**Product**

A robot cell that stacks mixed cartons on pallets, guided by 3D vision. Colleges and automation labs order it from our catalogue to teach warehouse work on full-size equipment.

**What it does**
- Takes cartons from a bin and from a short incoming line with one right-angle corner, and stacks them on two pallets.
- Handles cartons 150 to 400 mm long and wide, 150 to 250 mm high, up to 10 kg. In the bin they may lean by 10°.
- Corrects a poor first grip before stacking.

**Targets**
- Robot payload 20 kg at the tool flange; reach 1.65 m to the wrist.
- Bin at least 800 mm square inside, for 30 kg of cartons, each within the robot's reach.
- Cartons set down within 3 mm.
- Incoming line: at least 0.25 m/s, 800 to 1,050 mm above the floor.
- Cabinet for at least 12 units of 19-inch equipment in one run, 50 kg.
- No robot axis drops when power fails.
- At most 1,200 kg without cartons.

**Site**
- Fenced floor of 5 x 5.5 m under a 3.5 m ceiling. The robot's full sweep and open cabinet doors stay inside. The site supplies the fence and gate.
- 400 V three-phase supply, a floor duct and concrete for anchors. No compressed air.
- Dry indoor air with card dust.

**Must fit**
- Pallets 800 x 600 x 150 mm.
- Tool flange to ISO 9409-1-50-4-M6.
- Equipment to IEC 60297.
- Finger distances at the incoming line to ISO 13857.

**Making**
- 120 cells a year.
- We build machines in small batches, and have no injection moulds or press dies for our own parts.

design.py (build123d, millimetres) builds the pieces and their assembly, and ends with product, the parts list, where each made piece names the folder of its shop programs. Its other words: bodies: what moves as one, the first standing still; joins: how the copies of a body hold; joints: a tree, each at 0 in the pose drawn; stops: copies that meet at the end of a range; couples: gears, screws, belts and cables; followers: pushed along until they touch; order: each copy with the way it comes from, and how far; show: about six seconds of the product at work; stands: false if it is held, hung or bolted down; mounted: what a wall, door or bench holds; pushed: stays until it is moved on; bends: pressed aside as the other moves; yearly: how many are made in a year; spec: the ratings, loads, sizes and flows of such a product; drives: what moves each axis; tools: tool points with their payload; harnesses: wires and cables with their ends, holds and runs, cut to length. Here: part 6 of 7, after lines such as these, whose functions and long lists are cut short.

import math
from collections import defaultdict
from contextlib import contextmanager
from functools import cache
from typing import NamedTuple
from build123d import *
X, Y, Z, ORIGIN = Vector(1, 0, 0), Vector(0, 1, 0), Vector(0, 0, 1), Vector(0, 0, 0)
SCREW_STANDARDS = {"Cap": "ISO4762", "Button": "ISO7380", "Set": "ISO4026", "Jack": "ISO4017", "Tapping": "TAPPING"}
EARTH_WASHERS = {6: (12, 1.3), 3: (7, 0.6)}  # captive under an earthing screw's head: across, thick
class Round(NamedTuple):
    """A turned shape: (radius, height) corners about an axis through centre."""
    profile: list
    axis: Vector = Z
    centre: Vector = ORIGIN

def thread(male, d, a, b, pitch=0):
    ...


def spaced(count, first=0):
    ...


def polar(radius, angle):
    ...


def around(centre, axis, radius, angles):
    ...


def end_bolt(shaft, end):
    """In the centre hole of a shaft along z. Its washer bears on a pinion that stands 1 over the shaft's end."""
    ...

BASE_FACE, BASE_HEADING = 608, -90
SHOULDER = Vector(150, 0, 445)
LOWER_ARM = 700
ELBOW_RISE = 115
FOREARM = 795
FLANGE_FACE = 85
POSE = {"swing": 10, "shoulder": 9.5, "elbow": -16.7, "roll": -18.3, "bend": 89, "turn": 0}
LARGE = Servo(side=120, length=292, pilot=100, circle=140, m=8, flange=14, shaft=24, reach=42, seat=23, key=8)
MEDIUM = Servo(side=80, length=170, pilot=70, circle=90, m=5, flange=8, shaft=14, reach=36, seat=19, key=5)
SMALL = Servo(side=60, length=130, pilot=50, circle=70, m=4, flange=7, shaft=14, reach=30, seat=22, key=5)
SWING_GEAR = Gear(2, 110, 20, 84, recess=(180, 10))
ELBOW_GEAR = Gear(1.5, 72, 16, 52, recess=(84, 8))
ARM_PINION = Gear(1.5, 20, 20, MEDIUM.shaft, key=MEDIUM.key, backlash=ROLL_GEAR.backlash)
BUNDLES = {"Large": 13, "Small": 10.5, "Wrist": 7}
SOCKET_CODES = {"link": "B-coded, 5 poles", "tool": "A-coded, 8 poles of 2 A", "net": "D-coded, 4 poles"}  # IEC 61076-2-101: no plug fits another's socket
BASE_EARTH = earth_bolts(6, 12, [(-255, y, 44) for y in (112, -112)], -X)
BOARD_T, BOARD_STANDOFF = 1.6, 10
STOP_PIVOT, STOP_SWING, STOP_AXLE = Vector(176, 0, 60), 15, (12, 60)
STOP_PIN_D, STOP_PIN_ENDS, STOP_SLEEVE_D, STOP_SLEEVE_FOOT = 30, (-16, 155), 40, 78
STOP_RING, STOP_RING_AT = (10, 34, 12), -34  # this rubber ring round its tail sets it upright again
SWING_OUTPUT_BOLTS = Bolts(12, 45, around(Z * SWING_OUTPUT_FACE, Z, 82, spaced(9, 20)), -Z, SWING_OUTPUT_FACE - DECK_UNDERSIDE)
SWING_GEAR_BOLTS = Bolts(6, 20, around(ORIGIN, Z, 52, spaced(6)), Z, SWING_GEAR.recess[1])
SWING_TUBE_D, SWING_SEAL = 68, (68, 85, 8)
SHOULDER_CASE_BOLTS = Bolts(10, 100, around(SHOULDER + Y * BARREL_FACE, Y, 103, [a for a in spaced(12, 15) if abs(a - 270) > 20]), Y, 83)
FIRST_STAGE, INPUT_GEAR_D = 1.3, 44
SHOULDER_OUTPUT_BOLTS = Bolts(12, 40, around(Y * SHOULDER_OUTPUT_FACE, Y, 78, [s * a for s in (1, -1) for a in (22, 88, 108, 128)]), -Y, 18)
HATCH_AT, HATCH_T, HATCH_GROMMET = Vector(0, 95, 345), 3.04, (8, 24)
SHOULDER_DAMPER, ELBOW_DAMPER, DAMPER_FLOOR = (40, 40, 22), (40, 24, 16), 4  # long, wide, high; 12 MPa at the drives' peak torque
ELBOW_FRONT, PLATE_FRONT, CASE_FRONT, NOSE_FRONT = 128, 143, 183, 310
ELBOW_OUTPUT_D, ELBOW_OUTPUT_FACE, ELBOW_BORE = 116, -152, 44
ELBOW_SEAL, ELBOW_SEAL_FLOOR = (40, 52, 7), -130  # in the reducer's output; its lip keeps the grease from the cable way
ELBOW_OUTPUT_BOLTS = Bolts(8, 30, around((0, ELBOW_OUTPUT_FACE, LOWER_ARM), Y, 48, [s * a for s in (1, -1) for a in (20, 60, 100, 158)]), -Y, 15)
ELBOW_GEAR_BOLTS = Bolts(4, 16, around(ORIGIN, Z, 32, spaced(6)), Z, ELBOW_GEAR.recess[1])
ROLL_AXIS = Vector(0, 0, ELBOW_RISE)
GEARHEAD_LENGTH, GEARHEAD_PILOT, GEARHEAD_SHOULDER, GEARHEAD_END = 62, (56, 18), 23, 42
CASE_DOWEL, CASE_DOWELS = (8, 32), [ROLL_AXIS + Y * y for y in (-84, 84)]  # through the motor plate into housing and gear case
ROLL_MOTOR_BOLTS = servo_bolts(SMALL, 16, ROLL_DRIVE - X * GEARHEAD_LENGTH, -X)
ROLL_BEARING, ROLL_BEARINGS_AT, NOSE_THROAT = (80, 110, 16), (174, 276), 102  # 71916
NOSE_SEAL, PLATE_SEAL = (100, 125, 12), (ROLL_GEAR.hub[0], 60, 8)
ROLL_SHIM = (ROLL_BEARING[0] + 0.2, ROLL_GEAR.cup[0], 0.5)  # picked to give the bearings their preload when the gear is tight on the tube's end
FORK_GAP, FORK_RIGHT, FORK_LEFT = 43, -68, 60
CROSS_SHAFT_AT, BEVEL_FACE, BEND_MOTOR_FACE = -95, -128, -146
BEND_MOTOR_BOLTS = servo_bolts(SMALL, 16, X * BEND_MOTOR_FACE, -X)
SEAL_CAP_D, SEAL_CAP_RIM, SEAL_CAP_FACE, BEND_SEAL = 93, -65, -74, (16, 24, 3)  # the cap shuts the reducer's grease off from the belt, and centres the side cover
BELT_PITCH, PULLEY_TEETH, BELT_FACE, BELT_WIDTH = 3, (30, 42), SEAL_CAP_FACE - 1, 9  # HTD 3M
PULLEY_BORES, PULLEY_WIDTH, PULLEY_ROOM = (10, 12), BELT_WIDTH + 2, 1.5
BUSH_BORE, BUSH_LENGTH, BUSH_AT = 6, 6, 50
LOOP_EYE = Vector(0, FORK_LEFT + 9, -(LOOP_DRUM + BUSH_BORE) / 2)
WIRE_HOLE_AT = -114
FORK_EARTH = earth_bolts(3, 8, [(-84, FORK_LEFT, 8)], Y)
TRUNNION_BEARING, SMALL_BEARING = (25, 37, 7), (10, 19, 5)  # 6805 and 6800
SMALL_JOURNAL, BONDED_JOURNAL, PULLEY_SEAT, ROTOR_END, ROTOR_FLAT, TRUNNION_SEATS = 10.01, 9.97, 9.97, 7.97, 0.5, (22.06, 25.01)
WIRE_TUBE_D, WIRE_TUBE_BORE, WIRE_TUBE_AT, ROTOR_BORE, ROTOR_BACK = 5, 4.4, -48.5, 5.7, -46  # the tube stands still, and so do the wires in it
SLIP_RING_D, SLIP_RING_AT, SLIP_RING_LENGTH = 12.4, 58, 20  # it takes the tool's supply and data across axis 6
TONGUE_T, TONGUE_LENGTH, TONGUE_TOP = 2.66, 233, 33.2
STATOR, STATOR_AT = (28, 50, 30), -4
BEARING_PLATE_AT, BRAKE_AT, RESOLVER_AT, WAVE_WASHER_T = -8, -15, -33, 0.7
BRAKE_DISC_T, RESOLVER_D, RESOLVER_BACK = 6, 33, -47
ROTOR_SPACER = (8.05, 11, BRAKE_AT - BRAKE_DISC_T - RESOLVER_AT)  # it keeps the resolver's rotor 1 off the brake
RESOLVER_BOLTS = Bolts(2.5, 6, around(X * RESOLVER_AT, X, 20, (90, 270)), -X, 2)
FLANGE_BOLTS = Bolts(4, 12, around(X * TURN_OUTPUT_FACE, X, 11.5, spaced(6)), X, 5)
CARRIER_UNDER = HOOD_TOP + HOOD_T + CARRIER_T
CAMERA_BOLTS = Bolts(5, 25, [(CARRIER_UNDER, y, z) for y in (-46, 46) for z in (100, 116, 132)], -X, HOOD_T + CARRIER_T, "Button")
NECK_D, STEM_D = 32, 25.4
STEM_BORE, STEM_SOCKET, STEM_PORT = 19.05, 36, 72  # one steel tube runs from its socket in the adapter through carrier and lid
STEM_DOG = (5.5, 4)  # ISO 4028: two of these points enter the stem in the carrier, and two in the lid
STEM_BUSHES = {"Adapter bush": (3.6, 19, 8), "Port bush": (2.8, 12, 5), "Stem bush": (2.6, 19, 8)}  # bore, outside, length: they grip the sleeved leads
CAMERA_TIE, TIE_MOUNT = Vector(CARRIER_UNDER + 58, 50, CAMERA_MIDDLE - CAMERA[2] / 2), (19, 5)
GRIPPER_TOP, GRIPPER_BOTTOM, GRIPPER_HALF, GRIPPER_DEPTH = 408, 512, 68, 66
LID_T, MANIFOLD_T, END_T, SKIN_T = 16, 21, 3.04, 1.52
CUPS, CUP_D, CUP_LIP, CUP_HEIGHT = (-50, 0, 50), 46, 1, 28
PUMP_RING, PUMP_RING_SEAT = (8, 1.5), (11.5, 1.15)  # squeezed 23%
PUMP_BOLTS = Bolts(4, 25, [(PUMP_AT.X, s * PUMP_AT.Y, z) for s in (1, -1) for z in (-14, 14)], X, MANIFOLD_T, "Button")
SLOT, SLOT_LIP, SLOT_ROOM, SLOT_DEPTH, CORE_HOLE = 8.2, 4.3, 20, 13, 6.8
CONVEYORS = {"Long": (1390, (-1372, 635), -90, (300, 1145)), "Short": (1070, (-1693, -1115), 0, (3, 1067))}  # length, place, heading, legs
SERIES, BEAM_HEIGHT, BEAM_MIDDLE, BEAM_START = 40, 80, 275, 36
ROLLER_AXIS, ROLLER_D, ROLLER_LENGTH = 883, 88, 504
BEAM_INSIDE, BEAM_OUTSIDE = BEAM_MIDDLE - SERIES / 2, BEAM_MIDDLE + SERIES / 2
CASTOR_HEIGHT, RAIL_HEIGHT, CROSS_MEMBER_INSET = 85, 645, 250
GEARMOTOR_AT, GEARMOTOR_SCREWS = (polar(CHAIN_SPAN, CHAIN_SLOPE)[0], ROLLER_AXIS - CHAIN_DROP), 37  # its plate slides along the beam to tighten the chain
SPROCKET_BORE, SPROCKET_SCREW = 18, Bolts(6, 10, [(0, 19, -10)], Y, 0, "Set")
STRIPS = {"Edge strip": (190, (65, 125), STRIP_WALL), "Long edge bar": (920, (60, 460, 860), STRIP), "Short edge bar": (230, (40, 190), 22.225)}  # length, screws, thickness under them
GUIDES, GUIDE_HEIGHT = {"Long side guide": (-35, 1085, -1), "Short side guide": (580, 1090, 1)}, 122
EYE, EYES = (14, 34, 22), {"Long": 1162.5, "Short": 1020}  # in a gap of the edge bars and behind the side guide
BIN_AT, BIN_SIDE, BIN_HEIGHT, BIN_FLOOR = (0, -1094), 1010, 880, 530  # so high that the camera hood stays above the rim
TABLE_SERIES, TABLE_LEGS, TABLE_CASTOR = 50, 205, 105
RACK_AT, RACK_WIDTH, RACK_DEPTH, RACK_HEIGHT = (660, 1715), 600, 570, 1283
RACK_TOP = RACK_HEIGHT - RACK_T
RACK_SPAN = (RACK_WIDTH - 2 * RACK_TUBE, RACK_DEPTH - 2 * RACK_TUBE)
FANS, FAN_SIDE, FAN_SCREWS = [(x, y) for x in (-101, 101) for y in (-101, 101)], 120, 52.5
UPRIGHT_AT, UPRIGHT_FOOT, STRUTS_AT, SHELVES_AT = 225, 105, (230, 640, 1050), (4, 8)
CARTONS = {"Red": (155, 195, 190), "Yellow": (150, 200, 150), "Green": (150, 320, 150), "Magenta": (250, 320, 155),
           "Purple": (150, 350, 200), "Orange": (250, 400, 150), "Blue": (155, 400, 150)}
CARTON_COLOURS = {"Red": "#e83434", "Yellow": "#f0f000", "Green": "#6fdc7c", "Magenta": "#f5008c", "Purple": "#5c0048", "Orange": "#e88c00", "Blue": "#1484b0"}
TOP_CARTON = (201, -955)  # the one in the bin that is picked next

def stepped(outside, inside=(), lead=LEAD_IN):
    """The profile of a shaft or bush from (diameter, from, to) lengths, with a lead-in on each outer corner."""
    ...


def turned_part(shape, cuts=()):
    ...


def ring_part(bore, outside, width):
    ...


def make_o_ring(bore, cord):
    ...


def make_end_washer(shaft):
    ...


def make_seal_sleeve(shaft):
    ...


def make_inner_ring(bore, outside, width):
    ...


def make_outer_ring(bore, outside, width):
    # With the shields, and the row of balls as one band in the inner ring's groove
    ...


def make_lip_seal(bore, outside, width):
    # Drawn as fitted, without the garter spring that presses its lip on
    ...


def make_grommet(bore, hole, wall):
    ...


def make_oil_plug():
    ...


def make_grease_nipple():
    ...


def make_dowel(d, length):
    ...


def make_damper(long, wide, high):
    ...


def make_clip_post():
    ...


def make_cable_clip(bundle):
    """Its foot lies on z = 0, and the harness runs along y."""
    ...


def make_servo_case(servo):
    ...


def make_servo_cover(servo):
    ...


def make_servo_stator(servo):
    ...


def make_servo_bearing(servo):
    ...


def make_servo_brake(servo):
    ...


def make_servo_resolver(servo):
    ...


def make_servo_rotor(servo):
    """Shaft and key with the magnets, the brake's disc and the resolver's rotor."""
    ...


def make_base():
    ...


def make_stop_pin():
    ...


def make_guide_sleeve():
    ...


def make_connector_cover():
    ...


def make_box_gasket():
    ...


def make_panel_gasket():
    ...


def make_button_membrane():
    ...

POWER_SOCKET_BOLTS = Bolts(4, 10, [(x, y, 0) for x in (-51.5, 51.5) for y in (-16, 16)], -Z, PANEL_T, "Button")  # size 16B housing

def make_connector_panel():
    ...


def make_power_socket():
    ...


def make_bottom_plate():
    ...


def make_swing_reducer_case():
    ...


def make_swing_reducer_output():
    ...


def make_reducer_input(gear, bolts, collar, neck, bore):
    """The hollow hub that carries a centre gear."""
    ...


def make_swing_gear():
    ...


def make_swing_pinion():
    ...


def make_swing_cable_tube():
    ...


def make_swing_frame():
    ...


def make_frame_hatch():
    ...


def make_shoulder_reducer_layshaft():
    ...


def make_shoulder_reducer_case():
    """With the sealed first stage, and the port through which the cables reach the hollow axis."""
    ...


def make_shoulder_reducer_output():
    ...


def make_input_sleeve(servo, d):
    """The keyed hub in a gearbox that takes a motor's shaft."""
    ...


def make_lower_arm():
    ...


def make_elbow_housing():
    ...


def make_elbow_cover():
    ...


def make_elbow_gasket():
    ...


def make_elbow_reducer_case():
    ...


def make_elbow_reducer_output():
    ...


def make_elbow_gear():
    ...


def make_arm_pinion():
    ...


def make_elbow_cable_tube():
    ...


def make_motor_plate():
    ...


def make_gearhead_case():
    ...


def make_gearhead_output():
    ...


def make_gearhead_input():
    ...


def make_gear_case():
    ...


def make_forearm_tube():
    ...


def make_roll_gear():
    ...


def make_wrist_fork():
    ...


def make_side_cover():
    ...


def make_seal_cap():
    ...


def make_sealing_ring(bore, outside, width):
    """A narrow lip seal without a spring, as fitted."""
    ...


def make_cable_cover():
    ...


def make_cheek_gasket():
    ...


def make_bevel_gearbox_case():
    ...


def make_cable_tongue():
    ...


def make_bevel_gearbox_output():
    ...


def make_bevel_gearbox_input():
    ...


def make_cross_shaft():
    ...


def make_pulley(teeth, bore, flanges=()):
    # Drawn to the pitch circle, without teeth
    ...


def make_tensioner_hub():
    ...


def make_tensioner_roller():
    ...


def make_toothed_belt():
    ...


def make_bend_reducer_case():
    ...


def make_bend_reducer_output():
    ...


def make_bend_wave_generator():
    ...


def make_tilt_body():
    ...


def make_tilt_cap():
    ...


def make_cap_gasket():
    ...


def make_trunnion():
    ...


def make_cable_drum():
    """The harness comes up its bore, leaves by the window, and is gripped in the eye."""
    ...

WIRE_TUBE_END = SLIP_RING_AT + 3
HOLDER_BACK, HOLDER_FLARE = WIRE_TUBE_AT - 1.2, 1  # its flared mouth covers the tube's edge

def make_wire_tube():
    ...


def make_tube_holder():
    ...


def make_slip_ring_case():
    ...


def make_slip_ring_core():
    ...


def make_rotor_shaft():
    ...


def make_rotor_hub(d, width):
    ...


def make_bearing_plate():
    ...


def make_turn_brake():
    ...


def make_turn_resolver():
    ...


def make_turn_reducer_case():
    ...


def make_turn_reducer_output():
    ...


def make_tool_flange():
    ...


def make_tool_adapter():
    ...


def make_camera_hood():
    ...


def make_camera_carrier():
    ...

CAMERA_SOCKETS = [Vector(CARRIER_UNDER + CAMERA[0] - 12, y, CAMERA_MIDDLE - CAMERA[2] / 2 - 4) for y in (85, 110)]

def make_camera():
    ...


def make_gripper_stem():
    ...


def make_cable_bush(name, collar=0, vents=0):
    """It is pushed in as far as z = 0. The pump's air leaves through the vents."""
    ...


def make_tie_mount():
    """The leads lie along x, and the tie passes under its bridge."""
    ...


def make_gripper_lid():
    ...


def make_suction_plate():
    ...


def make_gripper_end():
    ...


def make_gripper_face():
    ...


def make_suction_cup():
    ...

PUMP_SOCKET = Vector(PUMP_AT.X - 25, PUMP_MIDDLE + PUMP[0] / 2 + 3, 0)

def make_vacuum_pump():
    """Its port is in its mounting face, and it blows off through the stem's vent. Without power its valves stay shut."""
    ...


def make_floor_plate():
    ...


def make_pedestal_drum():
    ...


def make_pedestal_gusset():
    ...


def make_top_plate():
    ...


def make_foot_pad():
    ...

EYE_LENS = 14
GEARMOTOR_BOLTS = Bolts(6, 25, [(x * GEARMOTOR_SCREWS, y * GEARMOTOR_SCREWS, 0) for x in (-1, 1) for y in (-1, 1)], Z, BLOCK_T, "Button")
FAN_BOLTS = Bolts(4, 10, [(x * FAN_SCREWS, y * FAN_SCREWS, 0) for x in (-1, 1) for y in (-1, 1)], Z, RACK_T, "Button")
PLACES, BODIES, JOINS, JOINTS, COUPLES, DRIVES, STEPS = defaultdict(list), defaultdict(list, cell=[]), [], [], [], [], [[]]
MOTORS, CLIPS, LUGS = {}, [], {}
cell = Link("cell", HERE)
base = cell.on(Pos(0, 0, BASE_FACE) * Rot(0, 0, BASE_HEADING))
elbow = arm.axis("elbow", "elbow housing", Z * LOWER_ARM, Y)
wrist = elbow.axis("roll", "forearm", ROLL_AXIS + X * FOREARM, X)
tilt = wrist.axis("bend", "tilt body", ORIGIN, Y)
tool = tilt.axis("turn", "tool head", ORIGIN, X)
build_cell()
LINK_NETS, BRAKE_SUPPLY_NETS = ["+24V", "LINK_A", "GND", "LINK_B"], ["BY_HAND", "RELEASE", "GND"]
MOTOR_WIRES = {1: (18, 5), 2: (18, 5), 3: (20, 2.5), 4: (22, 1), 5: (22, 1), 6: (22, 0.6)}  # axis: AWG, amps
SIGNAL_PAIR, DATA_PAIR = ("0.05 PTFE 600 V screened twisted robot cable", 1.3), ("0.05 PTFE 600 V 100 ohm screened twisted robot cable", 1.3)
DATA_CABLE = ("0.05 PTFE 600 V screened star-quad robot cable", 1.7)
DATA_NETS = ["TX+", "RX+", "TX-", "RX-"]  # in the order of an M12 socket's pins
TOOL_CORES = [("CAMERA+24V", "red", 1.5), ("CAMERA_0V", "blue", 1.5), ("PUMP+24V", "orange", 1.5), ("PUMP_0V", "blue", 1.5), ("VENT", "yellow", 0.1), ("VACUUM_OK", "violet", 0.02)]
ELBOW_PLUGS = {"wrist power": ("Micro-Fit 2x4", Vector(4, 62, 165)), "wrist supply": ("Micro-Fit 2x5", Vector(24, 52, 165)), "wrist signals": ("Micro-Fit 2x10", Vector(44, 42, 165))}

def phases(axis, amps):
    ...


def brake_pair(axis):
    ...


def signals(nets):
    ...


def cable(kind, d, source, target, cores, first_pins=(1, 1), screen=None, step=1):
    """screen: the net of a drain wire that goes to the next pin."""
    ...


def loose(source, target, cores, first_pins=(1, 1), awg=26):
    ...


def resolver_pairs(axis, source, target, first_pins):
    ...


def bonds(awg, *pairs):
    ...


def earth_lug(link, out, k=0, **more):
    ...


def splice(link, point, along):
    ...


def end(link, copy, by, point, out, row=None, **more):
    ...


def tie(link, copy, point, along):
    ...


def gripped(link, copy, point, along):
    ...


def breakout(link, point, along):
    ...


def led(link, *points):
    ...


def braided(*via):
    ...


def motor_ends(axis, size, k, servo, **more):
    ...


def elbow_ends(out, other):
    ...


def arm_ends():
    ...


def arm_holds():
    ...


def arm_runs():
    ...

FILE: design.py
def arm_harness():
    wires = bonds(16, ("power.PE1", "earth"), ("power.PE2", "bond"), ("base bond", "frame splice"), ("frame splice", "frame bond"), ("frame splice", "arm splice"),
                  ("arm splice", "arm bond"), ("arm splice", "elbow bond")) + loose("tool", "wrist supply", TOOL_CORES, (1, 5), 22)
    cables = [*(cable(*DATA_PAIR, "net", "wrist signals", signals(DATA_NETS)[k::2], (k + 1, k + 15), "SCREEN" * k, step=2) for k in (0, 1)),
              cable("0.14 screened twisted-pair cable", 3.4, "link", "board", [(net, colour, 0.2) for net, colour in zip(LINK_NETS, ("red", "white", "blue", "brown"))]),
              cable("0.34 cable", 3.8, "power", "supply", [(net, colour, 2.2) for net, colour in zip(BRAKE_SUPPLY_NETS, ("orange", "red", "blue"))], (29, 1))]
    for axis, (awg, amps) in MOTOR_WIRES.items():
        k = axis - 5
        motor, brake, resolver = [(f"m{axis}", 1), (f"m{axis}", 5), (f"r{axis}", 1)] if k < 0 else zip(ELBOW_PLUGS, (4 * k + 1, 2 * k + 1, 7 * k + 1))
        wires += loose("power", motor[0], phases(axis, amps), (4 * axis - 3, motor[1]), awg) + loose("brakes", brake[0], brake_pair(axis), (2 * axis - 1, brake[1]), 24)
        cables += resolver_pairs(axis, f"j{axis}", resolver[0], (1, resolver[1]))
    return {"name": "Arm", "after": "@wrist", "ends": arm_ends(), "holds": arm_holds(), "runs": arm_runs(), "wires": wires, "cables": cables}


def lead_ring(link, copy, x, out, count):
    """Leads that leave in a small circle about the x axis."""
    return end(link, copy, "lead", X * x, out, pins={str(k + 1): link.point(p) for k, p in enumerate(around(X * x, X, 1.3, spaced(count)))})


def wrist_harness():
    """The leads of each unit in the tilt body are threaded by themselves, bare end first; every housing goes on after threading."""
    ends = {**elbow_ends(Z, "Arm"), **motor_ends(5, "Small", 2, SMALL, fitted_in_place=True),
            "m6": end(tilt, "Turn motor stator-1", "lead", (1, STATOR[1] / 2, 0), Y, Z, pitch=1.2),
            "b6": end(tilt, "Turn brake-1", "lead", (RESOLVER_AT + 3, 20.4, -10.6), (0, 0.89, -0.46), X, pitch=1.2),
            "r6": end(tilt, "Turn resolver-1", "lead", (RESOLVER_AT - 6, 13.2, 9.9), (0, 0.8, 0.6), X, pitch=0.8),
            "ring": lead_ring(tilt, "Slip ring core-1", WIRE_TUBE_END, -X, 11),
            "elbow bond": earth_lug(elbow, Z, 1), "fork bond": earth_lug(wrist, -X), "tilt bond": earth_lug(tilt, Z), "splice": splice(wrist, (-335, -12, 22), X)}
    holds = {"plugs": breakout(elbow, (-20, 30, 205), X), "elbow": CLIPS[4],
             "tongue": tie(wrist, "Cable tongue-1", (BEND_MOTOR_FACE - 2 * TONGUE_T - TONGUE_LENGTH + 12, 0, TONGUE_TOP - TONGUE_T - 4.2), X),
             "cheek": gripped(wrist, "Fork bush-1", (WIRE_HOLE_AT, BUSH_AT + BUSH_LENGTH / 2, 0), Y), "drum": gripped(tilt, "Cable drum-1", LOOP_EYE, X),
             "trunnion": breakout(tilt, (-2, 31, 0), (0.7, 0.7, 0)),
             "brake": tie(tilt, "Turn brake-1", (BRAKE_AT - 9, 25.6, 0), X)}
    loop = [(x, FORK_LEFT + 4 + k, z) for k, (x, z) in enumerate(polar(r, a) for r, a in ((25, 250), (25, 300), (25, 350), (24, 40), (21, 90), (16, 140)))]
    runs = [*(braided(name, length, "plugs") for name, length in zip(ELBOW_PLUGS, (60, 65, 85))), braided("plugs", 140, *led(elbow, (-60, 12, 160)), "elbow"),
            braided("elbow", 465, *led(elbow, ROLL_AXIS + X * ELBOW_FRONT, ROLL_AXIS + X * NOSE_FRONT), "tongue"),
            braided("tongue", 90, "m5"), braided("tongue", 95, "r5"), ["tongue", 44, "splice"],
            ["elbow bond", 170, *led(elbow, (-70, -60, 125), (-85, -25, 110), (-55, 0, 105)), "elbow"], ["cheek", 26, "fork bond"], ["brake", 26, "tilt bond"],
            {"via": ["tongue", 296, *led(wrist, (-295, 34, 4), (-160, 36, 0), (-128, 36, 0)), "cheek"], "cover": "tape"},
            ["cheek", 240, *led(wrist, (-100, 67, 0), (-40, 64, -6), *loop), "drum"], ["drum", 60, *led(tilt, (-10, 67, -7), (-7, 62, 1), (-1, 54, 2), (2, 38, 0)), "trunnion"], ["trunnion", 7, "m6"],
            ["trunnion", 24, "brake"], ["brake", 19, "b6"], ["brake", 32, *led(tilt, (RESOLVER_AT, 26, 5), (RESOLVER_AT - 6, 21, 14)), "r6"],
            ["brake", 168, *led(tilt, (RESOLVER_BACK, 22, 0), (HOLDER_BACK - 6, 11, 0), X * WIRE_TUBE_AT, ORIGIN), "ring"]]
    wires, cables = loose("wrist supply", "ring", TOOL_CORES, (5, 1)), [cable(*DATA_CABLE, "wrist signals", "ring", signals(DATA_NETS), (15, 7), "SCREEN")]
    wires += bonds(18, ("elbow bond", "splice"), ("splice", "fork bond"), ("splice", "tilt bond"))
    for k, (axis, brake, brake_pin) in enumerate(((5, "m5", 5), (6, "b6", 1))):
        wires += loose("wrist power", f"m{axis}", phases(axis, MOTOR_WIRES[axis][1]), (4 * k + 1, 1)) + loose("wrist supply", brake, brake_pair(axis), (2 * k + 1, brake_pin))
        cables += resolver_pairs(axis, "wrist signals", f"r{axis}", (7 * k + 1, 1))
    return {"name": "Wrist", "after": "Cable drum-1", "ends": ends, "holds": holds, "runs": runs, "wires": wires, "cables": cables}

def tool_harness():
    """The slip ring's own leads, sleeved, and gripped behind the capsule and where they leave the stem. Their plugs pass the stem and its port, so the tool comes off with no wire cut."""
    ends = {"ring": lead_ring(tool, "Slip ring case-1", SLIP_RING_AT + SLIP_RING_LENGTH, X, 11), "pump": end(tool, "Vacuum pump-1", "Micro-Fit 2x2", PUMP_SOCKET, Y, Z),
            **{name: end(tool, "Camera-1", by, socket, -Z, Y) for name, by, socket in zip(("camera", "data"), ("Micro-Fit 2x1", "JST GH 5"), CAMERA_SOCKETS)}}
    port, foot = CARRIER_UNDER + STEM_PORT, GRIPPER_TOP + LID_T
    holds = {"adapter": gripped(tool, "Adapter bush-1", X * (FLANGE_FACE + 7), X), "stem": breakout(tool, (port - 24, -3, 0), X), "port": gripped(tool, "Port bush-1", (port, STEM_D / 2 - 1.5, 0), Y),
             "foot": gripped(tool, "Stem bush-1", X * (foot - 4), X), "mount": tie(tool, "Tie mount-1", CAMERA_TIE - Z * (TIE_MOUNT[1] + 1.7), Y)}
    sleeved = (["ring", 14, "adapter", 120, "stem"], ["stem", 32, "port", 48, "mount"], ["stem", 206, "foot", 105, *led(tool, (foot + 6, 16, 0), (foot + 12, 52, 0)), "pump"])
    runs = [*({"via": via, "cover": "sleeve"} for via in sleeved),
            *(["mount", length, *led(tool, socket - Z * 24 - Y * 12), name] for name, length, socket in zip(("camera", "data"), (62, 85), CAMERA_SOCKETS))]
    return {"name": "Tool", "after": "@tool head", "ends": ends, "holds": holds, "runs": runs,
            "wires": loose("ring", "camera", TOOL_CORES[:2]) + loose("ring", "pump", TOOL_CORES[2:], (3, 1)), "cables": [cable(*DATA_CABLE, "ring", "data", signals(DATA_NETS), (7, 1), "SCREEN")]}


def conveyor_harnesses(k, which):
    _, place, heading, (first, last) = CONVEYORS[which]
    link, (x, z) = cell.on(Pos(*place) * Rot(0, 0, heading)), GEARMOTOR_AT

    def down_a_leg(leg, beside, heights, aside):
        return {"holds": {name: tie(link, f"Conveyor leg-{leg}", (*beside, height), Z) for name, height in zip(("top", "foot"), heights)}}, {"by": "open", "at": link.point(beside[0] + aside, beside[1], 6), "out": link.way(Z)}
    holds, duct = down_a_leg(4 * k - 3, (first + SERIES / 2 + 5.4, 12 - BEAM_MIDDLE), (540, 200), 4)
    control = [(net, colour, 0.05) for net, colour in (("RUN", "white"), ("ENABLE1", "yellow"), ("ENABLE2", "green"), ("0V", "blue"))]
    drive = {"name": f"{which} conveyor", **holds, "ends": {"motor": end(link, f"Gearmotor-{k}", "lead", (x, 138 - BEAM_OUTSIDE, z - 68), -Z), "duct": duct},
             "runs": [["motor", x - first + 90, "top", 345, "foot", 196, "duct"]],
             "cables": [cable("0.75 grey cable", 7, "motor", "duct", phases("", 0.6)), cable("0.25 grey cable", 4.5, "motor", "duct", control, (5, 5))]}
    holds, duct = down_a_leg(4 * k, (last + 12, BEAM_OUTSIDE + 2), (760, 260), 45)
    eye = cell.on(PLACES["Photo-eye"][k - 1])
    return drive, {"name": f"{which} conveyor eye", **holds, "ends": {"eye": end(eye, f"Photo-eye-{k}", "lead", (0, EYE[1] / 2, EYE_LENS), Y), "duct": duct},
                   "runs": [["eye", 215, *led(link, (EYES[which], BEAM_OUTSIDE + 24, ROLLER_AXIS)), "top", 503, "foot", 280, "duct"]],
                   "cables": [cable("0.14 grey cable", 3.5, "eye", "duct", [("+24V", "brown", 0.03), ("0V", "blue", 0.03), ("CARTON", "black", 0.01)])]}


def fan_harness():
    link, (x, y) = cell.on(Pos(*RACK_AT)), (RACK_SPAN[0] / 2 + 3, 150)
    ends = {f"fan{k}": end(link, f"Fan-{k}", "lead", (fx + 45, fy + FAN_SIDE / 2, RACK_TOP - 20), Y, X, pitch=1.5) for k, (fx, fy) in enumerate(FANS, 1)}
    return {"name": "Rack fans", "after": "@rack roof", "ends": {**ends, "duct": {"by": "open", "at": link.point(140, 170, 6), "out": link.way(Z)}},
            "holds": {"roof": breakout(link, (120, 220, RACK_TOP - 50), X), **{f"strut{k}": tie(link, f"Rack strut-{k + 3}", (x, y, z), Z) for k, z in enumerate(STRUTS_AT, 1)}},
            "runs": [*([name, length, "roof"] for name, length in zip(ends, (340, 215, 280, 80))),
                     {"via": ["roof", 280, *led(link, (x - 20, y, STRUTS_AT[-1] + 90)), "strut3", 415, "strut2", 415, "strut1", 310, *led(link, (220, 155, 110), (150, 165, 80)), "duct"], "cover": "sleeve"}],
            "cables": [cable("0.2 fan cable", 2.8, f"fan{k}", "duct", [("+24V", "red", 0.13), ("0V", "black", 0.13)], (1, 2 * k - 1)) for k in range(1, 5)]}


HARNESSES = [arm_harness(), wrist_harness(), tool_harness(), *(harness for k, which in enumerate(CONVEYORS, 1) for harness in conveyor_harnesses(k, which)), fan_harness()]

# ================================================================ pieces
WHITE, CREAM, BLACK, GREY, ANODISED = "#f4f3ee paint", "#f2f0dc paint", "#1c1c1a paint", "#9c9d9b paint", "anodised aluminium"
OLIVE, VIOLET, STEEL, DARK_STEEL = "#a89a28 paint", "#a9a4f2 paint", "steel", "blackened steel"
IRON, A356, AL, PROFILE, AL_SHEET = "ductile iron", "aluminium A356", "aluminium 6061-T6", "aluminium 6063-T6", "aluminium 5052-H32"
S235, DC01, GEAR_STEEL, ALLOY = "mild steel S235", "steel DC01", "case-hardening steel 16MnCr5", "alloy steel 42CrMo4"


def made(material, finish, *names):
    return {name: {"folder": name.lower().replace(" ", "_"), "material": material, "finish": finish} for name in names}


def bought(name, grams, finish=STEEL, material="steel", threads=(), **more):
    return {"bought": name, "grams": grams, "finish": finish, "material": material, **({"threads": list(threads)} if threads else {}), **more}


def servo_pieces(size, servo, name, brake, grams, finish):
    shares = {"case": (0.24, finish), "cover": (0.03, finish), "stator": (0.42, "copper"), "rotor": (0.18, STEEL), "brake": (0.09, DARK_STEEL), "resolver": (0.02, "brass"), "bearing": (0.01, STEEL)}
    return {f"{size} motor {part}": bought(f"AC servo motor {name}, with shaft seal, resolver and 24 V holding brake of {brake} N m", round(share * grams), look,
                                           threads=end_bolt(servo.shaft, servo.reach).listed() * (part == "rotor")) for part, (share, look) in shares.items()}


SWING_REDUCER = "hollow cycloidal reducer size 150, 35:1, 1470 N m, with angular-contact main bearings and lip seal"
SHOULDER_REDUCER = "sealed hollow cycloidal reducer size 125 with spur first stage and keyed hub, 143:1, 1225 N m, with angular-contact main bearings"
ELBOW_REDUCER = "hollow cycloidal reducer size 42, 36:1, 412 N m, with angular-contact main bearings and lip seals"
GEARHEAD = "precision planetary gearbox size 60 with keyed hub, 16:1, 44 N m, 3 arcmin, sealed, on tapered roller bearings for 3200 N at mid-shaft"
BEVEL_GEARBOX = "spiral bevel gearbox size 40 with keyed hub and hollow output, 1:1"
BEND_REDUCER = "high-torque hat-type strain wave reducer size 25, 110 x 34, 50:1, 51 N m, with sealed crossed-roller bearing, input shaft and its inner ball bearing"
TURN_REDUCER = "high-torque hat-type strain wave reducer size 17, 50:1, 21 N m, with sealed crossed-roller bearing for 124 N m of tilt"
SLIP_RING = "capsule slip ring 12.4 x 20 with leads, six circuits of 2 A and a screened 100 Mbit Ethernet channel"
TURN_MOTOR = "frameless servo motor 50 x 30, 400 V 0.2 kW, 0.64 N m, potted, with flying leads"
TURN_BRAKE, TURN_RESOLVER = "spring-applied brake 24 V 6 W, 0.8 N m, with ground pilots and leads", "frameless resolver size 15 with spigot and screened leads"
TENSIONER = "belt tension roller 18 x 10 on an eccentric hub"
ROLL_BEARING_NAME = "angular-contact ball bearing 71916, 80 x 110 x 16"
GEARMOTOR = "gear motor 400 V 200 W, 70 rpm, with built-in starter, overload cut-out and safe torque off"
CONTROLLER_NAME = "robot controller 400 V 4 kW with six drives, safety-rated limits of space and speed, two fused conveyor feeders, 24 V inputs and outputs, two stop contactors and emergency stop"

PIECES = {
    **made(IRON, WHITE, "Base", "Swing frame", "Lower arm"),
    **made(A356, WHITE, "Connector cover", "Elbow housing", "Elbow cover", "Gear case", "Forearm tube", "Wrist fork", "Tilt body"),  # heat-treated to T6 at the foundry, which is not among their steps
    **made(AL, WHITE, "Motor plate", "Side cover", "Table top", "Fence", "Gripper lid"), **made("structural steel S355", WHITE, "Tool adapter", "Gripper stem"),
    **made(AL, "aluminium", "Bearing plate", "Tube holder", "Seal cap", "Clip post", "Camera carrier", "Suction plate"),
    **made(AL_SHEET, WHITE, "Camera hood", "Gripper end", "Gripper face", "Motor shield"),
    **made("ASA", "#f4f3ee plastic", "Cable cover", "Cable drum", "Tilt cap"),
    **made(GEAR_STEEL, STEEL, "Swing gear", "Swing pinion", "Elbow gear", "Roll gear", "Arm pinion"),
    **made(ALLOY, STEEL, "Tool flange", "Rotor shaft", "Cross shaft", "Trunnion"), **made(ALLOY, WHITE, "Stop pin"),
    **made("steel C45", STEEL, "Swing cable tube", "Elbow cable tube"),
    **made("stainless steel 304", STEEL, "Wire tube"), **made("galvanised steel DX51D", "zinc steel", "Cable tongue", "Nip guard"),
    **made("rubber NBR", "#d8d8d4 rubber", "Box gasket", "Panel gasket", "Elbow gasket", "Cheek gasket", "Cap gasket"), **made("silicone", "#d8d8d4 rubber", "Button membrane"),
    **made("FR4", "green plastic", "Measuring board", "Brake release board"),
    **made(DC01, WHITE, "Connector panel", "Bottom plate", "Frame hatch", "Bin tray"),
    **made(S235, BLACK, "Floor plate", "Top plate", "Foot pad", "Pedestal gusset", "Rack side rail", "Rack front rail"),
    **made(S235, "#d9dad8 paint", "Pedestal drum"), **made(S235, GREY, "Rack post"),
    **made(S235, STEEL, "Roller tube", "Roller idle end", "Roller drive end"),
    **made(S235, WHITE, "Floor bracket", "Bin post", "Bin bearer", "Bin front rail", "Bin side rail", "Bin front sill", "Bin side sill", "Bin foot", "Bin cheek", "Bin cap", "Bin gusset"),
    **made(PROFILE, ANODISED, "Long beam", "Short beam", "Long rail", "Short rail", "Cross member", "Conveyor leg"),
    **made(PROFILE, WHITE, "Table leg", "Table rail", "Table bearer"),
    **made(PROFILE, OLIVE, *STRIPS), **made(AL, "#f2ee2a paint", "Roller block"), **made(AL, "#2c2f55 paint", "Gearmotor plate"),
    **made(AL_SHEET, "aluminium", "Long bed", "Short bed", "Short drive bed"), **made(DC01, CREAM, *GUIDES), **made(DC01, "#66666a paint", "Transfer plate", "Transfer web"),
    **made(S235, VIOLET, "Guard face", "Guard rim", "Guard ear", "Guard back"), **made("acrylic", "#00c400 clear plastic", "Bin pane"),
    **made(DC01, BLACK, "Rack roof", "Rack floor", "Rack strut", "Rack upright", "Rack shelf", "Front door", "Rear door"), **made(DC01, GREY, "Rack side panel"),
    **servo_pieces("Large", LARGE, "400 V 2.5 kW, 9.5 N m, up to 4500 rpm", 12, 12500, WHITE),
    **servo_pieces("Medium", MEDIUM, "400 V 1.2 kW, 3.8 N m, up to 5000 rpm", 4.5, 3900, BLACK),
    **servo_pieces("Small", SMALL, "400 V 0.4 kW, 1.27 N m, up to 6000 rpm", 1.5, 1600, BLACK),
    "Swing reducer case": bought(SWING_REDUCER, 8000, DARK_STEEL),
    "Swing reducer output": bought(SWING_REDUCER, 13000, threads=SWING_OUTPUT_BOLTS.listed()),
    "Swing reducer input": bought(SWING_REDUCER, 1800, threads=SWING_GEAR_BOLTS.listed()),
    "Shoulder reducer case": bought(SHOULDER_REDUCER, 9100, WHITE, threads=SHOULDER_CASE_BOLTS.listed()),
    "Shoulder reducer output": bought(SHOULDER_REDUCER, 8500, threads=SHOULDER_OUTPUT_BOLTS.listed()),
    "Shoulder reducer input": bought(SHOULDER_REDUCER, 200),
    "Shoulder reducer layshaft": bought(SHOULDER_REDUCER, 450),
    "Elbow reducer case": bought(ELBOW_REDUCER, 2300, WHITE),
    "Elbow reducer output": bought(ELBOW_REDUCER, 3400, threads=ELBOW_OUTPUT_BOLTS.listed()),
    "Elbow reducer input": bought(ELBOW_REDUCER, 450, threads=ELBOW_GEAR_BOLTS.listed()),
    "Gearhead case": bought(GEARHEAD, 1250, DARK_STEEL, threads=ROLL_MOTOR_BOLTS.listed()),
    "Gearhead output": bought(GEARHEAD, 360, threads=end_bolt(ARM_PINION.bore, GEARHEAD_END).listed()),
    "Gearhead input": bought(GEARHEAD, 55),
    "Bevel gearbox case": bought(BEVEL_GEARBOX, 380, "aluminium", "aluminium", BEND_MOTOR_BOLTS.listed()),
    "Bevel gearbox output": bought(BEVEL_GEARBOX, 90),
    "Bevel gearbox input": bought(BEVEL_GEARBOX, 65),
    "Bend reducer case": bought(BEND_REDUCER, 520, DARK_STEEL),
    "Bend reducer output": bought(BEND_REDUCER, 760),
    "Bend wave generator": bought(BEND_REDUCER, 200),
    "Bend input bearing": bought(BEND_REDUCER, 6),
    "Turn reducer case": bought(TURN_REDUCER, 400, WHITE),
    "Turn reducer output": bought(TURN_REDUCER, 190, threads=FLANGE_BOLTS.listed()),
    "Turn wave generator": bought(TURN_REDUCER, 70),
    "Turn motor stator": bought(TURN_MOTOR, 230, "copper"),
    "Turn motor magnets": bought(TURN_MOTOR, 80),
    "Turn brake": bought(TURN_BRAKE, 170, DARK_STEEL, threads=RESOLVER_BOLTS.listed()),
    "Turn brake disc": bought(TURN_BRAKE, 25),
    "Turn resolver": bought(TURN_RESOLVER, 55, "brass"),
    "Turn resolver rotor": bought(TURN_RESOLVER, 25),
    "Rotor spacer": bought("spacer sleeve 8 x 11 x 12", 4),
    "Slip ring case": bought(SLIP_RING, 4, "black plastic", "PBT-GF30"),
    "Slip ring core": bought(SLIP_RING, 4, "brass", "brass"),
    "Small pulley": bought("timing pulley HTD 3M, 30 teeth, flanged, D bore 10", 18, "aluminium", "aluminium"),
    "Large pulley": bought("timing pulley HTD 3M, 42 teeth, D bore 12", 36, "aluminium", "aluminium"),
    "Toothed belt": bought("timing belt HTD 300-3M-9", 8, "black rubber", "rubber"),
    "Tensioner hub": bought(TENSIONER, 11),
    "Tensioner roller": bought(TENSIONER, 9),
    "End washer 24": bought("shaft end washer 32 x 9 x 3", 17),
    "End washer 14": bought("shaft end washer 20 x 5.5 x 2", 5),
    "Wave washer": bought("wave spring washer for a bearing of 19", 0.2, material="spring steel"),
    "Nose sleeve": bought("hardened shaft sleeve 100 x 13", 9, material="stainless steel"),
    "Bearing 71916 outer ring": bought(ROLL_BEARING_NAME, 240),
    "Bearing 71916 inner ring": bought(ROLL_BEARING_NAME, 130),
    **{f"Bearing {number} {ring} ring": {"bought": f"BEARING {number}"} for number in (6004, 6800, 6805) for ring in ("outer", "inner")},
    "Roll shim": bought("shim ring 80 x 89, from a set in steps of 0.02 round 0.5", 5),
    "Case dowel": {"bought": "ISO2338 8x32"},
    "Roller key": bought("parallel key DIN 6885 A 6 x 6 x 18", 5),
    "Swing seal": bought("radial lip seal 68 x 85 x 8", 30, "black rubber", "rubber NBR"),
    "Nose seal": bought("radial lip seal 100 x 125 x 12", 70, "black rubber", "rubber NBR"),
    "Plate seal": bought("radial lip seal 45 x 60 x 8", 18, "black rubber", "rubber NBR"),
    "Elbow seal": bought("radial lip seal 40 x 52 x 7", 12, "black rubber", "rubber NBR"),
    "Bend seal": bought("radial lip seal G 16 x 24 x 3", 1.5, "black rubber", "rubber NBR"),
    "Grease nipple": bought("grease nipple DIN 71412 A M8", 4, "zinc steel", threads=[thread(True, 8, ORIGIN, Z * -5.5)]),
    "Oil plug": bought("magnetic oil plug M12 with sealing ring", 15, "zinc steel", threads=[thread(True, 12, ORIGIN, Z * -10)]),
    "Shoulder damper": bought("polyurethane buffer 40 x 40 x 22, 95 Shore A, with a steel washer moulded in", 42, "#e8dcc0 plastic", "TPU"),
    "Elbow damper": bought("polyurethane buffer 40 x 24 x 16, 95 Shore A, with a steel washer moulded in", 19, "#e8dcc0 plastic", "TPU"),
    "Hatch grommet": bought("split grommet for a hole of 24", 3, "grey rubber", "rubber"),
    "Large cable clip": bought("rubber-lined P-clip 13", 10, "zinc steel"),
    "Small cable clip": bought("rubber-lined P-clip 11", 9, "zinc steel"),
    "Wrist cable clip": bought("rubber-lined P-clip 7", 7, "zinc steel"),
    "Fork bush": bought(f"split cable bush 20 x {BUSH_BORE}", 2, "black rubber", "rubber"),
    **{name: bought(f"split cable bush {outside} x {bore}", 2, "black rubber", "rubber") for name, (bore, outside, _) in STEM_BUSHES.items()},
    "Tie mount": bought("self-adhesive cable tie mount 19 x 19", 1, "black plastic", "PA6"),
    "Flange dowel": {"bought": "ISO2338 6x16"},
    "Stop axle": bought("hardened dowel pin ISO 8735 12 x 60, with a thread to draw it", 52),
    "Stop sleeve": bought("polyurethane buffer sleeve 30 x 40 x 77, 95 Shore A", 50, "#f4f3ee plastic", "TPU"),
    "Stop ring": bought("rubber ring 10 x 34 x 12", 11, "black rubber", "rubber NBR"),
    "Guide sleeve": bought("hardened guide sleeve 17 x 25 x 16", 32),
    "Pump seal": {"bought": "ORING 8x1.5"},
    "Door magnet": {"bought": "MAGNET 20x20"},
    "Power socket": bought("heavy-duty socket size 16B, 32 crimp contacts and earth, 500 V 16 A", 240, GREY, "aluminium", [thread(False, 4, p, Vector(p) + Z * 9) for p in POWER_SOCKET_BOLTS.points]),
    **{f"{name.title()} socket": bought(f"screened M12 panel socket with crimp contacts, {code}", 20, "nickel", "brass", [thread(True, 16, ORIGIN, Z * -12, 1.5)]) for name, code in SOCKET_CODES.items()},
    "Socket nut": bought("panel nut M16 x 1.5", 4, "nickel", "brass", [thread(False, 16, ORIGIN, Z * 4, 1.5)]),
    "Earth nut": {"bought": "ISO4032 M6"},
    "Toothed washer": bought("toothed lock washer DIN 6798 A 6.4", 0.3, "zinc steel", "spring steel"),
    "Spring washer": {"bought": "DIN137 M6"},
    **{bolts.name(): bought(f"earthing screw M{bolts.m} x {bolts.length} with hexagon socket and captive conical spring washer, DIN 6900-5", grams, "zinc steel",
                            threads=[thread(True, bolts.m, Z * -EARTH_WASHERS[bolts.m][1], Z * -bolts.length)]) for bolts, grams in ((BASE_EARTH, 6.5), (FORK_EARTH, 1))},
    "Board spacer": bought("hexagon spacer M3 x 10", 2, "brass", "brass", [thread(False, 3, ORIGIN, Z * BOARD_STANDOFF)]),
    "Camera": bought("structured-light 3D camera 24 V 36 W, 500 to 1000 mm", 2200, "dark grey paint", "aluminium", CAMERA_BOLTS.listed()),
    "Vacuum pump": bought("twin-head diaphragm vacuum pump 24 V 36 W, 32 l/min, to 0.9 bar under the air, with intake filter, non-return valve, normally closed vent valve and vacuum switch",
                          720, "black plastic", "aluminium", PUMP_BOLTS.listed()),
    "Suction cup": bought("bellows suction cup 46 for card, with M10 nipple, sealing ring and a flow valve that shuts if it is uncovered", 25, "black rubber", "rubber NBR", [thread(True, 10, ORIGIN, Z * -6)]),
    "Gallery plug": bought("sealing plug M8", 2, threads=[thread(True, 8, ORIGIN, Z * -8)]),
    "Corner bracket": bought("die-cast corner bracket 40 x 40 for 8 mm slots", 45, "aluminium", "aluminium"),
    "End cap": bought("end cap 50 x 50 for slotted profile, with push-in pin", 9, "#f4f3ee plastic", "PA6"),
    "Slot nut": bought("slot nut M8 for 8 mm slots", 14, "zinc steel", threads=[thread(False, 8, Z * -SLOT_LIP, Z * (-SLOT_LIP - 7.4))]),
    "Conveyor castor": bought("levelling castor 50 with M8 stem", 220, "#e08a80 paint", threads=[thread(True, 8, Z * CASTOR_HEIGHT, Z * (CASTOR_HEIGHT + 18))]),
    "Table castor": bought("levelling castor 75 with M8 stem", 450, WHITE, threads=[thread(True, 8, Z * TABLE_CASTOR, Z * (TABLE_CASTOR + 18))]),
    "Gearmotor": bought(GEARMOTOR, 5600, "dark grey paint", threads=GEARMOTOR_BOLTS.listed()),
    "Gearmotor shaft": bought(GEARMOTOR, 250),
    "Photo-eye": bought("diffuse photo-electric sensor 24 V 0.7 W, to 480 mm, with lead and holder", 30, "black plastic", "PBT-GF30"),
    "Sprocket": bought("sprocket 08B, 15 teeth, bore 18 with keyway and M6 hole", 240, threads=SPROCKET_SCREW.listed()),
    "Chain": bought("roller chain 08B, 94 links with the connecting link", 830, DARK_STEEL),
    "Long band": bought("conveyor belt of PVC-coated fabric with a K6 tracking strip and laced ends, 490 x 3060", 4200, "#129a12 plastic", "fabric"),
    "Short band": bought("conveyor belt of PVC-coated fabric with a K6 tracking strip and laced ends, 490 x 2420", 3300, "#129a12 plastic", "fabric"),
    "Hinge pin leaf": bought("weld-on hinge 16 x 80", 150, GREY),
    "Hinge door leaf": bought("weld-on hinge 16 x 80", 50, GREY),
    "Door glass": bought("toughened glass 4 mm", 5000, "clear", "glass"),
    "Door knob": bought("door knob with M16 x 1.5 shank", 320, "chrome", threads=[thread(True, 16, ORIGIN, Z * -22, 1.5)]),
    "Fan": bought("fan 120 x 25, 24 V 3 W", 160, "black plastic", "PBT-GF30", FAN_BOLTS.listed()),
    "Controller": bought(CONTROLLER_NAME, 149000, "#d9dce8 paint"),
    "Controller handle": bought(CONTROLLER_NAME, 200, "#f0503c plastic"),
    "Stop button": bought(CONTROLLER_NAME, 80, "#f01078 plastic"),
    "Motors on button": bought(CONTROLLER_NAME, 40, "#ff9a10 plastic"),
    "Controller plug": bought(CONTROLLER_NAME, 60, "#f0605a plastic"),
    "Pendant socket": bought(CONTROLLER_NAME, 80, "#f5f010 plastic"),
    "Service flap": bought(CONTROLLER_NAME, 40, "#1a8cb4 plastic"),
    "Pallet": bought("nine-footed plastic pallet 800 x 600", 5000, "#1a86ad plastic", "HDPE", prop=True),
    **{f"{colour} carton": bought("filled carton {} x {} x {}".format(*size), round(math.prod(size) / 4000, -2), f"{CARTON_COLOURS[colour]} paint", "card", prop=True) for colour, size in CARTONS.items()},
    **{name: {"bought": f"{standard} {name.split()[-1]}", "finish": "zinc steel"} for head, standard in SCREW_STANDARDS.items() for name in PLACES if name.startswith(f"{head} screw")},
    "Dog screw M8x20": bought("set screw with dog point ISO 4028 M8 x 20", 6, "zinc steel", threads=[thread(True, 8, ORIGIN, Z * (STEM_DOG[1] - 20))])}


# ================================================================ at work
def reach(x, y, z, heading=0):
    swing = (math.degrees(math.atan2(y, x)) + 270) % 360 - 180
    out, up = math.hypot(x, y) - SHOULDER.X, z + GRIPPER_BOTTOM + CUP_HEIGHT - BASE_FACE - SHOULDER.Z
    far, upper = math.hypot(out, up), math.hypot(FOREARM, ELBOW_RISE)
    shoulder = math.degrees(math.atan2(out, up) - math.acos((LOWER_ARM ** 2 + far ** 2 - upper ** 2) / (2 * LOWER_ARM * far)))
    bent = 90 + math.degrees(math.atan2(ELBOW_RISE, FOREARM) - math.acos((LOWER_ARM ** 2 + upper ** 2 - far ** 2) / (2 * LOWER_ARM * upper)))
    angles = {"swing": swing, "shoulder": shoulder, "elbow": bent, "roll": 0, "bend": 90 - shoulder - bent, "turn": swing - heading}
    return {name: round(angle - POSE[name], 1) for name, angle in angles.items()}


PICK_HEIGHT = BIN_FLOOR + CARTONS["Yellow"][1] + CARTONS["Blue"][2] + 3
SHOW = [{"move": {**reach(*TOP_CARTON, 1250, 90), "long belt": 200, "short belt": 200}, "seconds": 0.8},  # the camera looks into the bin
        {"move": reach(*TOP_CARTON, PICK_HEIGHT, 90), "seconds": 0.7}, {"move": reach(*TOP_CARTON, 1200, 90), "seconds": 0.6},
        {"move": reach(810, -175, 1000, 90), "seconds": 0.8}, {"move": reach(810, -175, 460, 90), "seconds": 0.7},  # on to the first pallet
        {"move": reach(810, -175, 1300, 90), "seconds": 0.6},
        {"move": {**reach(-1419, -210, 1220, -90), "long belt": 720, "short belt": 720}, "seconds": 1.3},  # to the carton on the belt
        {"move": reach(-1419, -210, 1084, -90), "seconds": 0.5}, {"move": dict.fromkeys(POSE, 0), "seconds": 1}]


def copies(name, piece):
    return [place * piece for place in PLACES[name]]


if __name__ == "__main__":
    assembly = Compound(children=[
        *copies("Floor plate", make_floor_plate()),  # Floor plate
        *copies("Pedestal drum", make_pedestal_drum()),  # Pedestal drum
        *copies("Pedestal gusset", make_pedestal_gusset()),  # Pedestal gusset
        *copies("Top plate", make_top_plate()),  # Top plate
        *copies("Foot pad", make_foot_pad()),  # Foot pad
        *copies("Swing frame", make_swing_frame()),  # Swing frame
        *copies("Swing seal", make_lip_seal(*SWING_SEAL)),  # Swing seal
        *copies("Swing reducer case", make_swing_reducer_case()),  # Swing reducer case
        *copies("Swing reducer output", make_swing_reducer_output()),  # Swing reducer output
        *copies("Swing reducer input", make_reducer_input(SWING_GEAR, SWING_GEAR_BOLTS, (124, -30.9, -15), 116, 74)),  # Swing reducer input
        *copies("Swing gear", make_swing_gear()),  # Swing gear
        *copies("Base", make_base()),  # Base
        *copies("Guide sleeve", make_guide_sleeve()),  # Guide sleeve
        *copies("Stop axle", make_dowel(*STOP_AXLE)),  # Stop axle
        *copies("Stop ring", ring_part(*STOP_RING)),  # Stop ring
        *copies("Stop sleeve", ring_part(STOP_PIN_D + 0.05, STOP_SLEEVE_D, STOP_PIN_ENDS[1] - STOP_SLEEVE_FOOT)),  # Stop sleeve
        *copies("Stop pin", make_stop_pin()),  # Stop pin
        *copies("Swing cable tube", make_swing_cable_tube()),  # Swing cable tube
        *copies("Clip post", make_clip_post()),  # Clip post
        *copies("Large cable clip", make_cable_clip(BUNDLES["Large"])),  # Large cable clip
        *copies("Bottom plate", make_bottom_plate()),  # Bottom plate
        *copies("Large motor stator", make_servo_stator(LARGE)),  # Large motor stator
        *copies("Large motor case", make_servo_case(LARGE)),  # Large motor case
        *copies("Large motor cover", make_servo_cover(LARGE)),  # Large motor cover
        *copies("Large motor brake", make_servo_brake(LARGE)),  # Large motor brake
        *copies("Large motor resolver", make_servo_resolver(LARGE)),  # Large motor resolver
        *copies("Large motor bearing", make_servo_bearing(LARGE)),  # Large motor bearing
        *copies("Large motor rotor", make_servo_rotor(LARGE)),  # Large motor rotor
        *copies("Swing pinion", make_swing_pinion()),  # Swing pinion
        *copies("End washer 24", make_end_washer(24)),  # End washer 24
        *copies("Oil plug", make_oil_plug()),  # Oil plug
        *copies("Shoulder reducer case", make_shoulder_reducer_case()),  # Shoulder reducer case
        *copies("Shoulder reducer output", make_shoulder_reducer_output()),  # Shoulder reducer output
        *copies("Shoulder reducer layshaft", make_shoulder_reducer_layshaft()),  # Shoulder reducer layshaft
        *copies("Shoulder reducer input", make_input_sleeve(LARGE, INPUT_GEAR_D)),  # Shoulder reducer input
        *copies("Lower arm", make_lower_arm()),  # Lower arm
        *copies("Shoulder damper", make_damper(*SHOULDER_DAMPER)),  # Shoulder damper
        *copies("Elbow damper", make_damper(*ELBOW_DAMPER)),  # Elbow damper
        *copies("Wrist cable clip", make_cable_clip(BUNDLES["Wrist"])),  # Wrist cable clip
        *copies("Small cable clip", make_cable_clip(BUNDLES["Small"])),  # Small cable clip
        *copies("Elbow housing", make_elbow_housing()),  # Elbow housing
        *copies("Elbow cable tube", make_elbow_cable_tube()),  # Elbow cable tube
        *copies("Elbow seal", make_lip_seal(*ELBOW_SEAL)),  # Elbow seal
        *copies("Grease nipple", make_grease_nipple()),  # Grease nipple
        *copies("Elbow reducer case", make_elbow_reducer_case()),  # Elbow reducer case
        *copies("Elbow reducer output", make_elbow_reducer_output()),  # Elbow reducer output
        *copies("Elbow reducer input", make_reducer_input(ELBOW_GEAR, ELBOW_GEAR_BOLTS, (76, -18.9, -8), 72, ELBOW_BORE)),  # Elbow reducer input
        *copies("Elbow gear", make_elbow_gear()),  # Elbow gear
        *copies("Medium motor stator", make_servo_stator(MEDIUM)),  # Medium motor stator
        *copies("Medium motor case", make_servo_case(MEDIUM)),  # Medium motor case
        *copies("Medium motor cover", make_servo_cover(MEDIUM)),  # Medium motor cover
        *copies("Medium motor brake", make_servo_brake(MEDIUM)),  # Medium motor brake
        *copies("Medium motor resolver", make_servo_resolver(MEDIUM)),  # Medium motor resolver
        *copies("Medium motor bearing", make_servo_bearing(MEDIUM)),  # Medium motor bearing
        *copies("Medium motor rotor", make_servo_rotor(MEDIUM)),  # Medium motor rotor
        *copies("Arm pinion", make_arm_pinion()),  # Arm pinion
        *copies("End washer 14", make_end_washer(14)),  # End washer 14
        *copies("Gear case", make_gear_case()),  # Gear case
        *copies("Bearing 71916 outer ring", make_outer_ring(*ROLL_BEARING)),  # Bearing 71916 outer ring
        *copies("Bearing 71916 inner ring", make_inner_ring(*ROLL_BEARING)),  # Bearing 71916 inner ring
        *copies("Nose seal", make_lip_seal(*NOSE_SEAL)),  # Nose seal
        *copies("Forearm tube", make_forearm_tube()),  # Forearm tube
        *copies("Nose sleeve", make_seal_sleeve(NOSE_SEAL[0])),  # Nose sleeve
        *copies("Roll shim", ring_part(*ROLL_SHIM)),  # Roll shim
        *copies("Roll gear", make_roll_gear()),  # Roll gear
        *copies("Case dowel", make_dowel(*CASE_DOWEL)),  # Case dowel
        *copies("Motor plate", make_motor_plate()),  # Motor plate
        *copies("Plate seal", make_lip_seal(*PLATE_SEAL)),  # Plate seal
        *copies("Gearhead case", make_gearhead_case()),  # Gearhead case
        *copies("Gearhead output", make_gearhead_output()),  # Gearhead output
        *copies("Gearhead input", make_gearhead_input()),  # Gearhead input
        *copies("Small motor stator", make_servo_stator(SMALL)),  # Small motor stator
        *copies("Small motor case", make_servo_case(SMALL)),  # Small motor case
        *copies("Small motor cover", make_servo_cover(SMALL)),  # Small motor cover
        *copies("Small motor brake", make_servo_brake(SMALL)),  # Small motor brake
        *copies("Small motor resolver", make_servo_resolver(SMALL)),  # Small motor resolver
        *copies("Small motor bearing", make_servo_bearing(SMALL)),  # Small motor bearing
        *copies("Small motor rotor", make_servo_rotor(SMALL)),  # Small motor rotor
        *copies("Wrist fork", make_wrist_fork()),  # Wrist fork
        *copies("Bevel gearbox case", make_bevel_gearbox_case()),  # Bevel gearbox case
        *copies("Bevel gearbox output", make_bevel_gearbox_output()),  # Bevel gearbox output
        *copies("Bevel gearbox input", make_bevel_gearbox_input()),  # Bevel gearbox input
        *copies("Cable tongue", make_cable_tongue()),  # Cable tongue
        *copies("Bearing 6800 outer ring", make_outer_ring(*SMALL_BEARING)),  # Bearing 6800 outer ring
        *copies("Bearing 6800 inner ring", make_inner_ring(*SMALL_BEARING)),  # Bearing 6800 inner ring
        *copies("Cross shaft", make_cross_shaft()),  # Cross shaft
        *copies("Tilt body", make_tilt_body()),  # Tilt body
        *copies("Turn motor stator", ring_part(STATOR[0], STATOR[1] - 0.04, STATOR[2])),  # Turn motor stator
        *copies("Rotor shaft", make_rotor_shaft()),  # Rotor shaft
        *copies("Turn motor magnets", ring_part(12.54, STATOR[0] - 1, STATOR[2] - 6)),  # Turn motor magnets
        *copies("Rotor spacer", ring_part(*ROTOR_SPACER)),  # Rotor spacer
        *copies("Tube holder", make_tube_holder()),  # Tube holder
        *copies("Slip ring case", make_slip_ring_case()),  # Slip ring case
        *copies("Slip ring core", make_slip_ring_core()),  # Slip ring core
        *copies("Bearing plate", make_bearing_plate()),  # Bearing plate
        *copies("Wave washer", ring_part(16.2, 18.8, WAVE_WASHER_T)),  # Wave washer
        *copies("Turn brake", make_turn_brake()),  # Turn brake
        *copies("Turn brake disc", make_rotor_hub(36, BRAKE_DISC_T)),  # Turn brake disc
        *copies("Turn resolver", make_turn_resolver()),  # Turn resolver
        *copies("Turn resolver rotor", make_rotor_hub(20, RESOLVER_AT - 1 - ROTOR_BACK)),  # Turn resolver rotor
        *copies("Turn reducer case", make_turn_reducer_case()),  # Turn reducer case
        *copies("Turn reducer output", make_turn_reducer_output()),  # Turn reducer output
        *copies("Turn wave generator", make_rotor_hub(42, 10)),  # Turn wave generator

        *copies("Wire tube", make_wire_tube()),  # Wire tube
        *copies("Tool flange", make_tool_flange()),  # Tool flange
        *copies("Bearing 6805 outer ring", make_outer_ring(*TRUNNION_BEARING)),  # Bearing 6805 outer ring
        *copies("Bearing 6805 inner ring", make_inner_ring(*TRUNNION_BEARING)),  # Bearing 6805 inner ring
        *copies("Trunnion", make_trunnion()),  # Trunnion
        *copies("Cable drum", make_cable_drum()),  # Cable drum
        *copies("Fork bush", ring_part(BUSH_BORE, 20, BUSH_LENGTH)),  # Fork bush
        *copies("Bend input bearing", ring_part(SMALL_JOURNAL + 0.05, *SMALL_BEARING[1:])),  # Bend input bearing
        *copies("Bend reducer case", make_bend_reducer_case()),  # Bend reducer case
        *copies("Bend reducer output", make_bend_reducer_output()),  # Bend reducer output
        *copies("Bend wave generator", make_bend_wave_generator()),  # Bend wave generator
        *copies("Seal cap", make_seal_cap()),  # Seal cap
        *copies("Bend seal", make_sealing_ring(*BEND_SEAL)),  # Bend seal
        *copies("Small pulley", make_pulley(PULLEY_TEETH[0], PULLEY_BORES[0], flanges=(0, PULLEY_WIDTH - 0.7))),  # Small pulley
        *copies("Large pulley", make_pulley(PULLEY_TEETH[1], PULLEY_BORES[1])),  # Large pulley
        *copies("Toothed belt", make_toothed_belt()),  # Toothed belt
        *copies("Tensioner hub", make_tensioner_hub()),  # Tensioner hub
        *copies("Tensioner roller", make_tensioner_roller()),  # Tensioner roller
        *copies("Side cover", make_side_cover()),  # Side cover
        *copies("Flange dowel", make_dowel(6, 16)),  # Flange dowel
        *copies("Tool adapter", make_tool_adapter()),  # Tool adapter
        *copies("Camera hood", make_camera_hood()),  # Camera hood
        *copies("Camera carrier", make_camera_carrier()),  # Camera carrier
        *copies("Gripper stem", make_gripper_stem()),  # Gripper stem
        *copies("Adapter bush", make_cable_bush("Adapter bush")),  # Adapter bush
        *copies("Port bush", make_cable_bush("Port bush", collar=2)),  # Port bush
        *copies("Stem bush", make_cable_bush("Stem bush", vents=3)),  # Stem bush
        *copies("Tie mount", make_tie_mount()),  # Tie mount
        *copies("Camera", make_camera()),  # Camera
        *copies("Gripper lid", make_gripper_lid()),  # Gripper lid
        *copies("Suction plate", make_suction_plate()),  # Suction plate
        *copies("Gallery plug", turned_part(Round(stepped([(8, -8, 0)], [(0, -8, -3), (4, -3, 0)])))),  # Gallery plug
        *copies("Pump seal", make_o_ring(*PUMP_RING)),  # Pump seal
        *copies("Vacuum pump", make_vacuum_pump()),  # Vacuum pump
        *copies("Suction cup", make_suction_cup()),  # Suction cup
        *copies("Gripper end", make_gripper_end()),  # Gripper end
        *copies("Gripper face", make_gripper_face()),  # Gripper face
        *copies("Tilt cap", make_tilt_cap()),  # Tilt cap
        *copies("Cable cover", make_cable_cover()),  # Cable cover
        *copies("Elbow cover", make_elbow_cover()),  # Elbow cover
        *copies("Frame hatch", make_frame_hatch()),  # Frame hatch
        *copies("Hatch grommet", make_grommet(*HATCH_GROMMET, HATCH_T)),  # Hatch grommet
        *copies("Connector cover", make_connector_cover()),  # Connector cover
        *copies("Connector panel", make_connector_panel()),  # Connector panel
        *copies("Button membrane", make_button_membrane()),  # Button membrane
        *copies("Box gasket", make_box_gasket()),  # Box gasket
        *copies("Panel gasket", make_panel_gasket()),  # Panel gasket
        *copies("Elbow gasket", make_elbow_gasket()),  # Elbow gasket
        *copies("Cheek gasket", make_cheek_gasket()),  # Cheek gasket
        *copies("Cap gasket", make_cap_gasket()),  # Cap gasket
        *copies("Power socket", make_power_socket()),  # Power socket
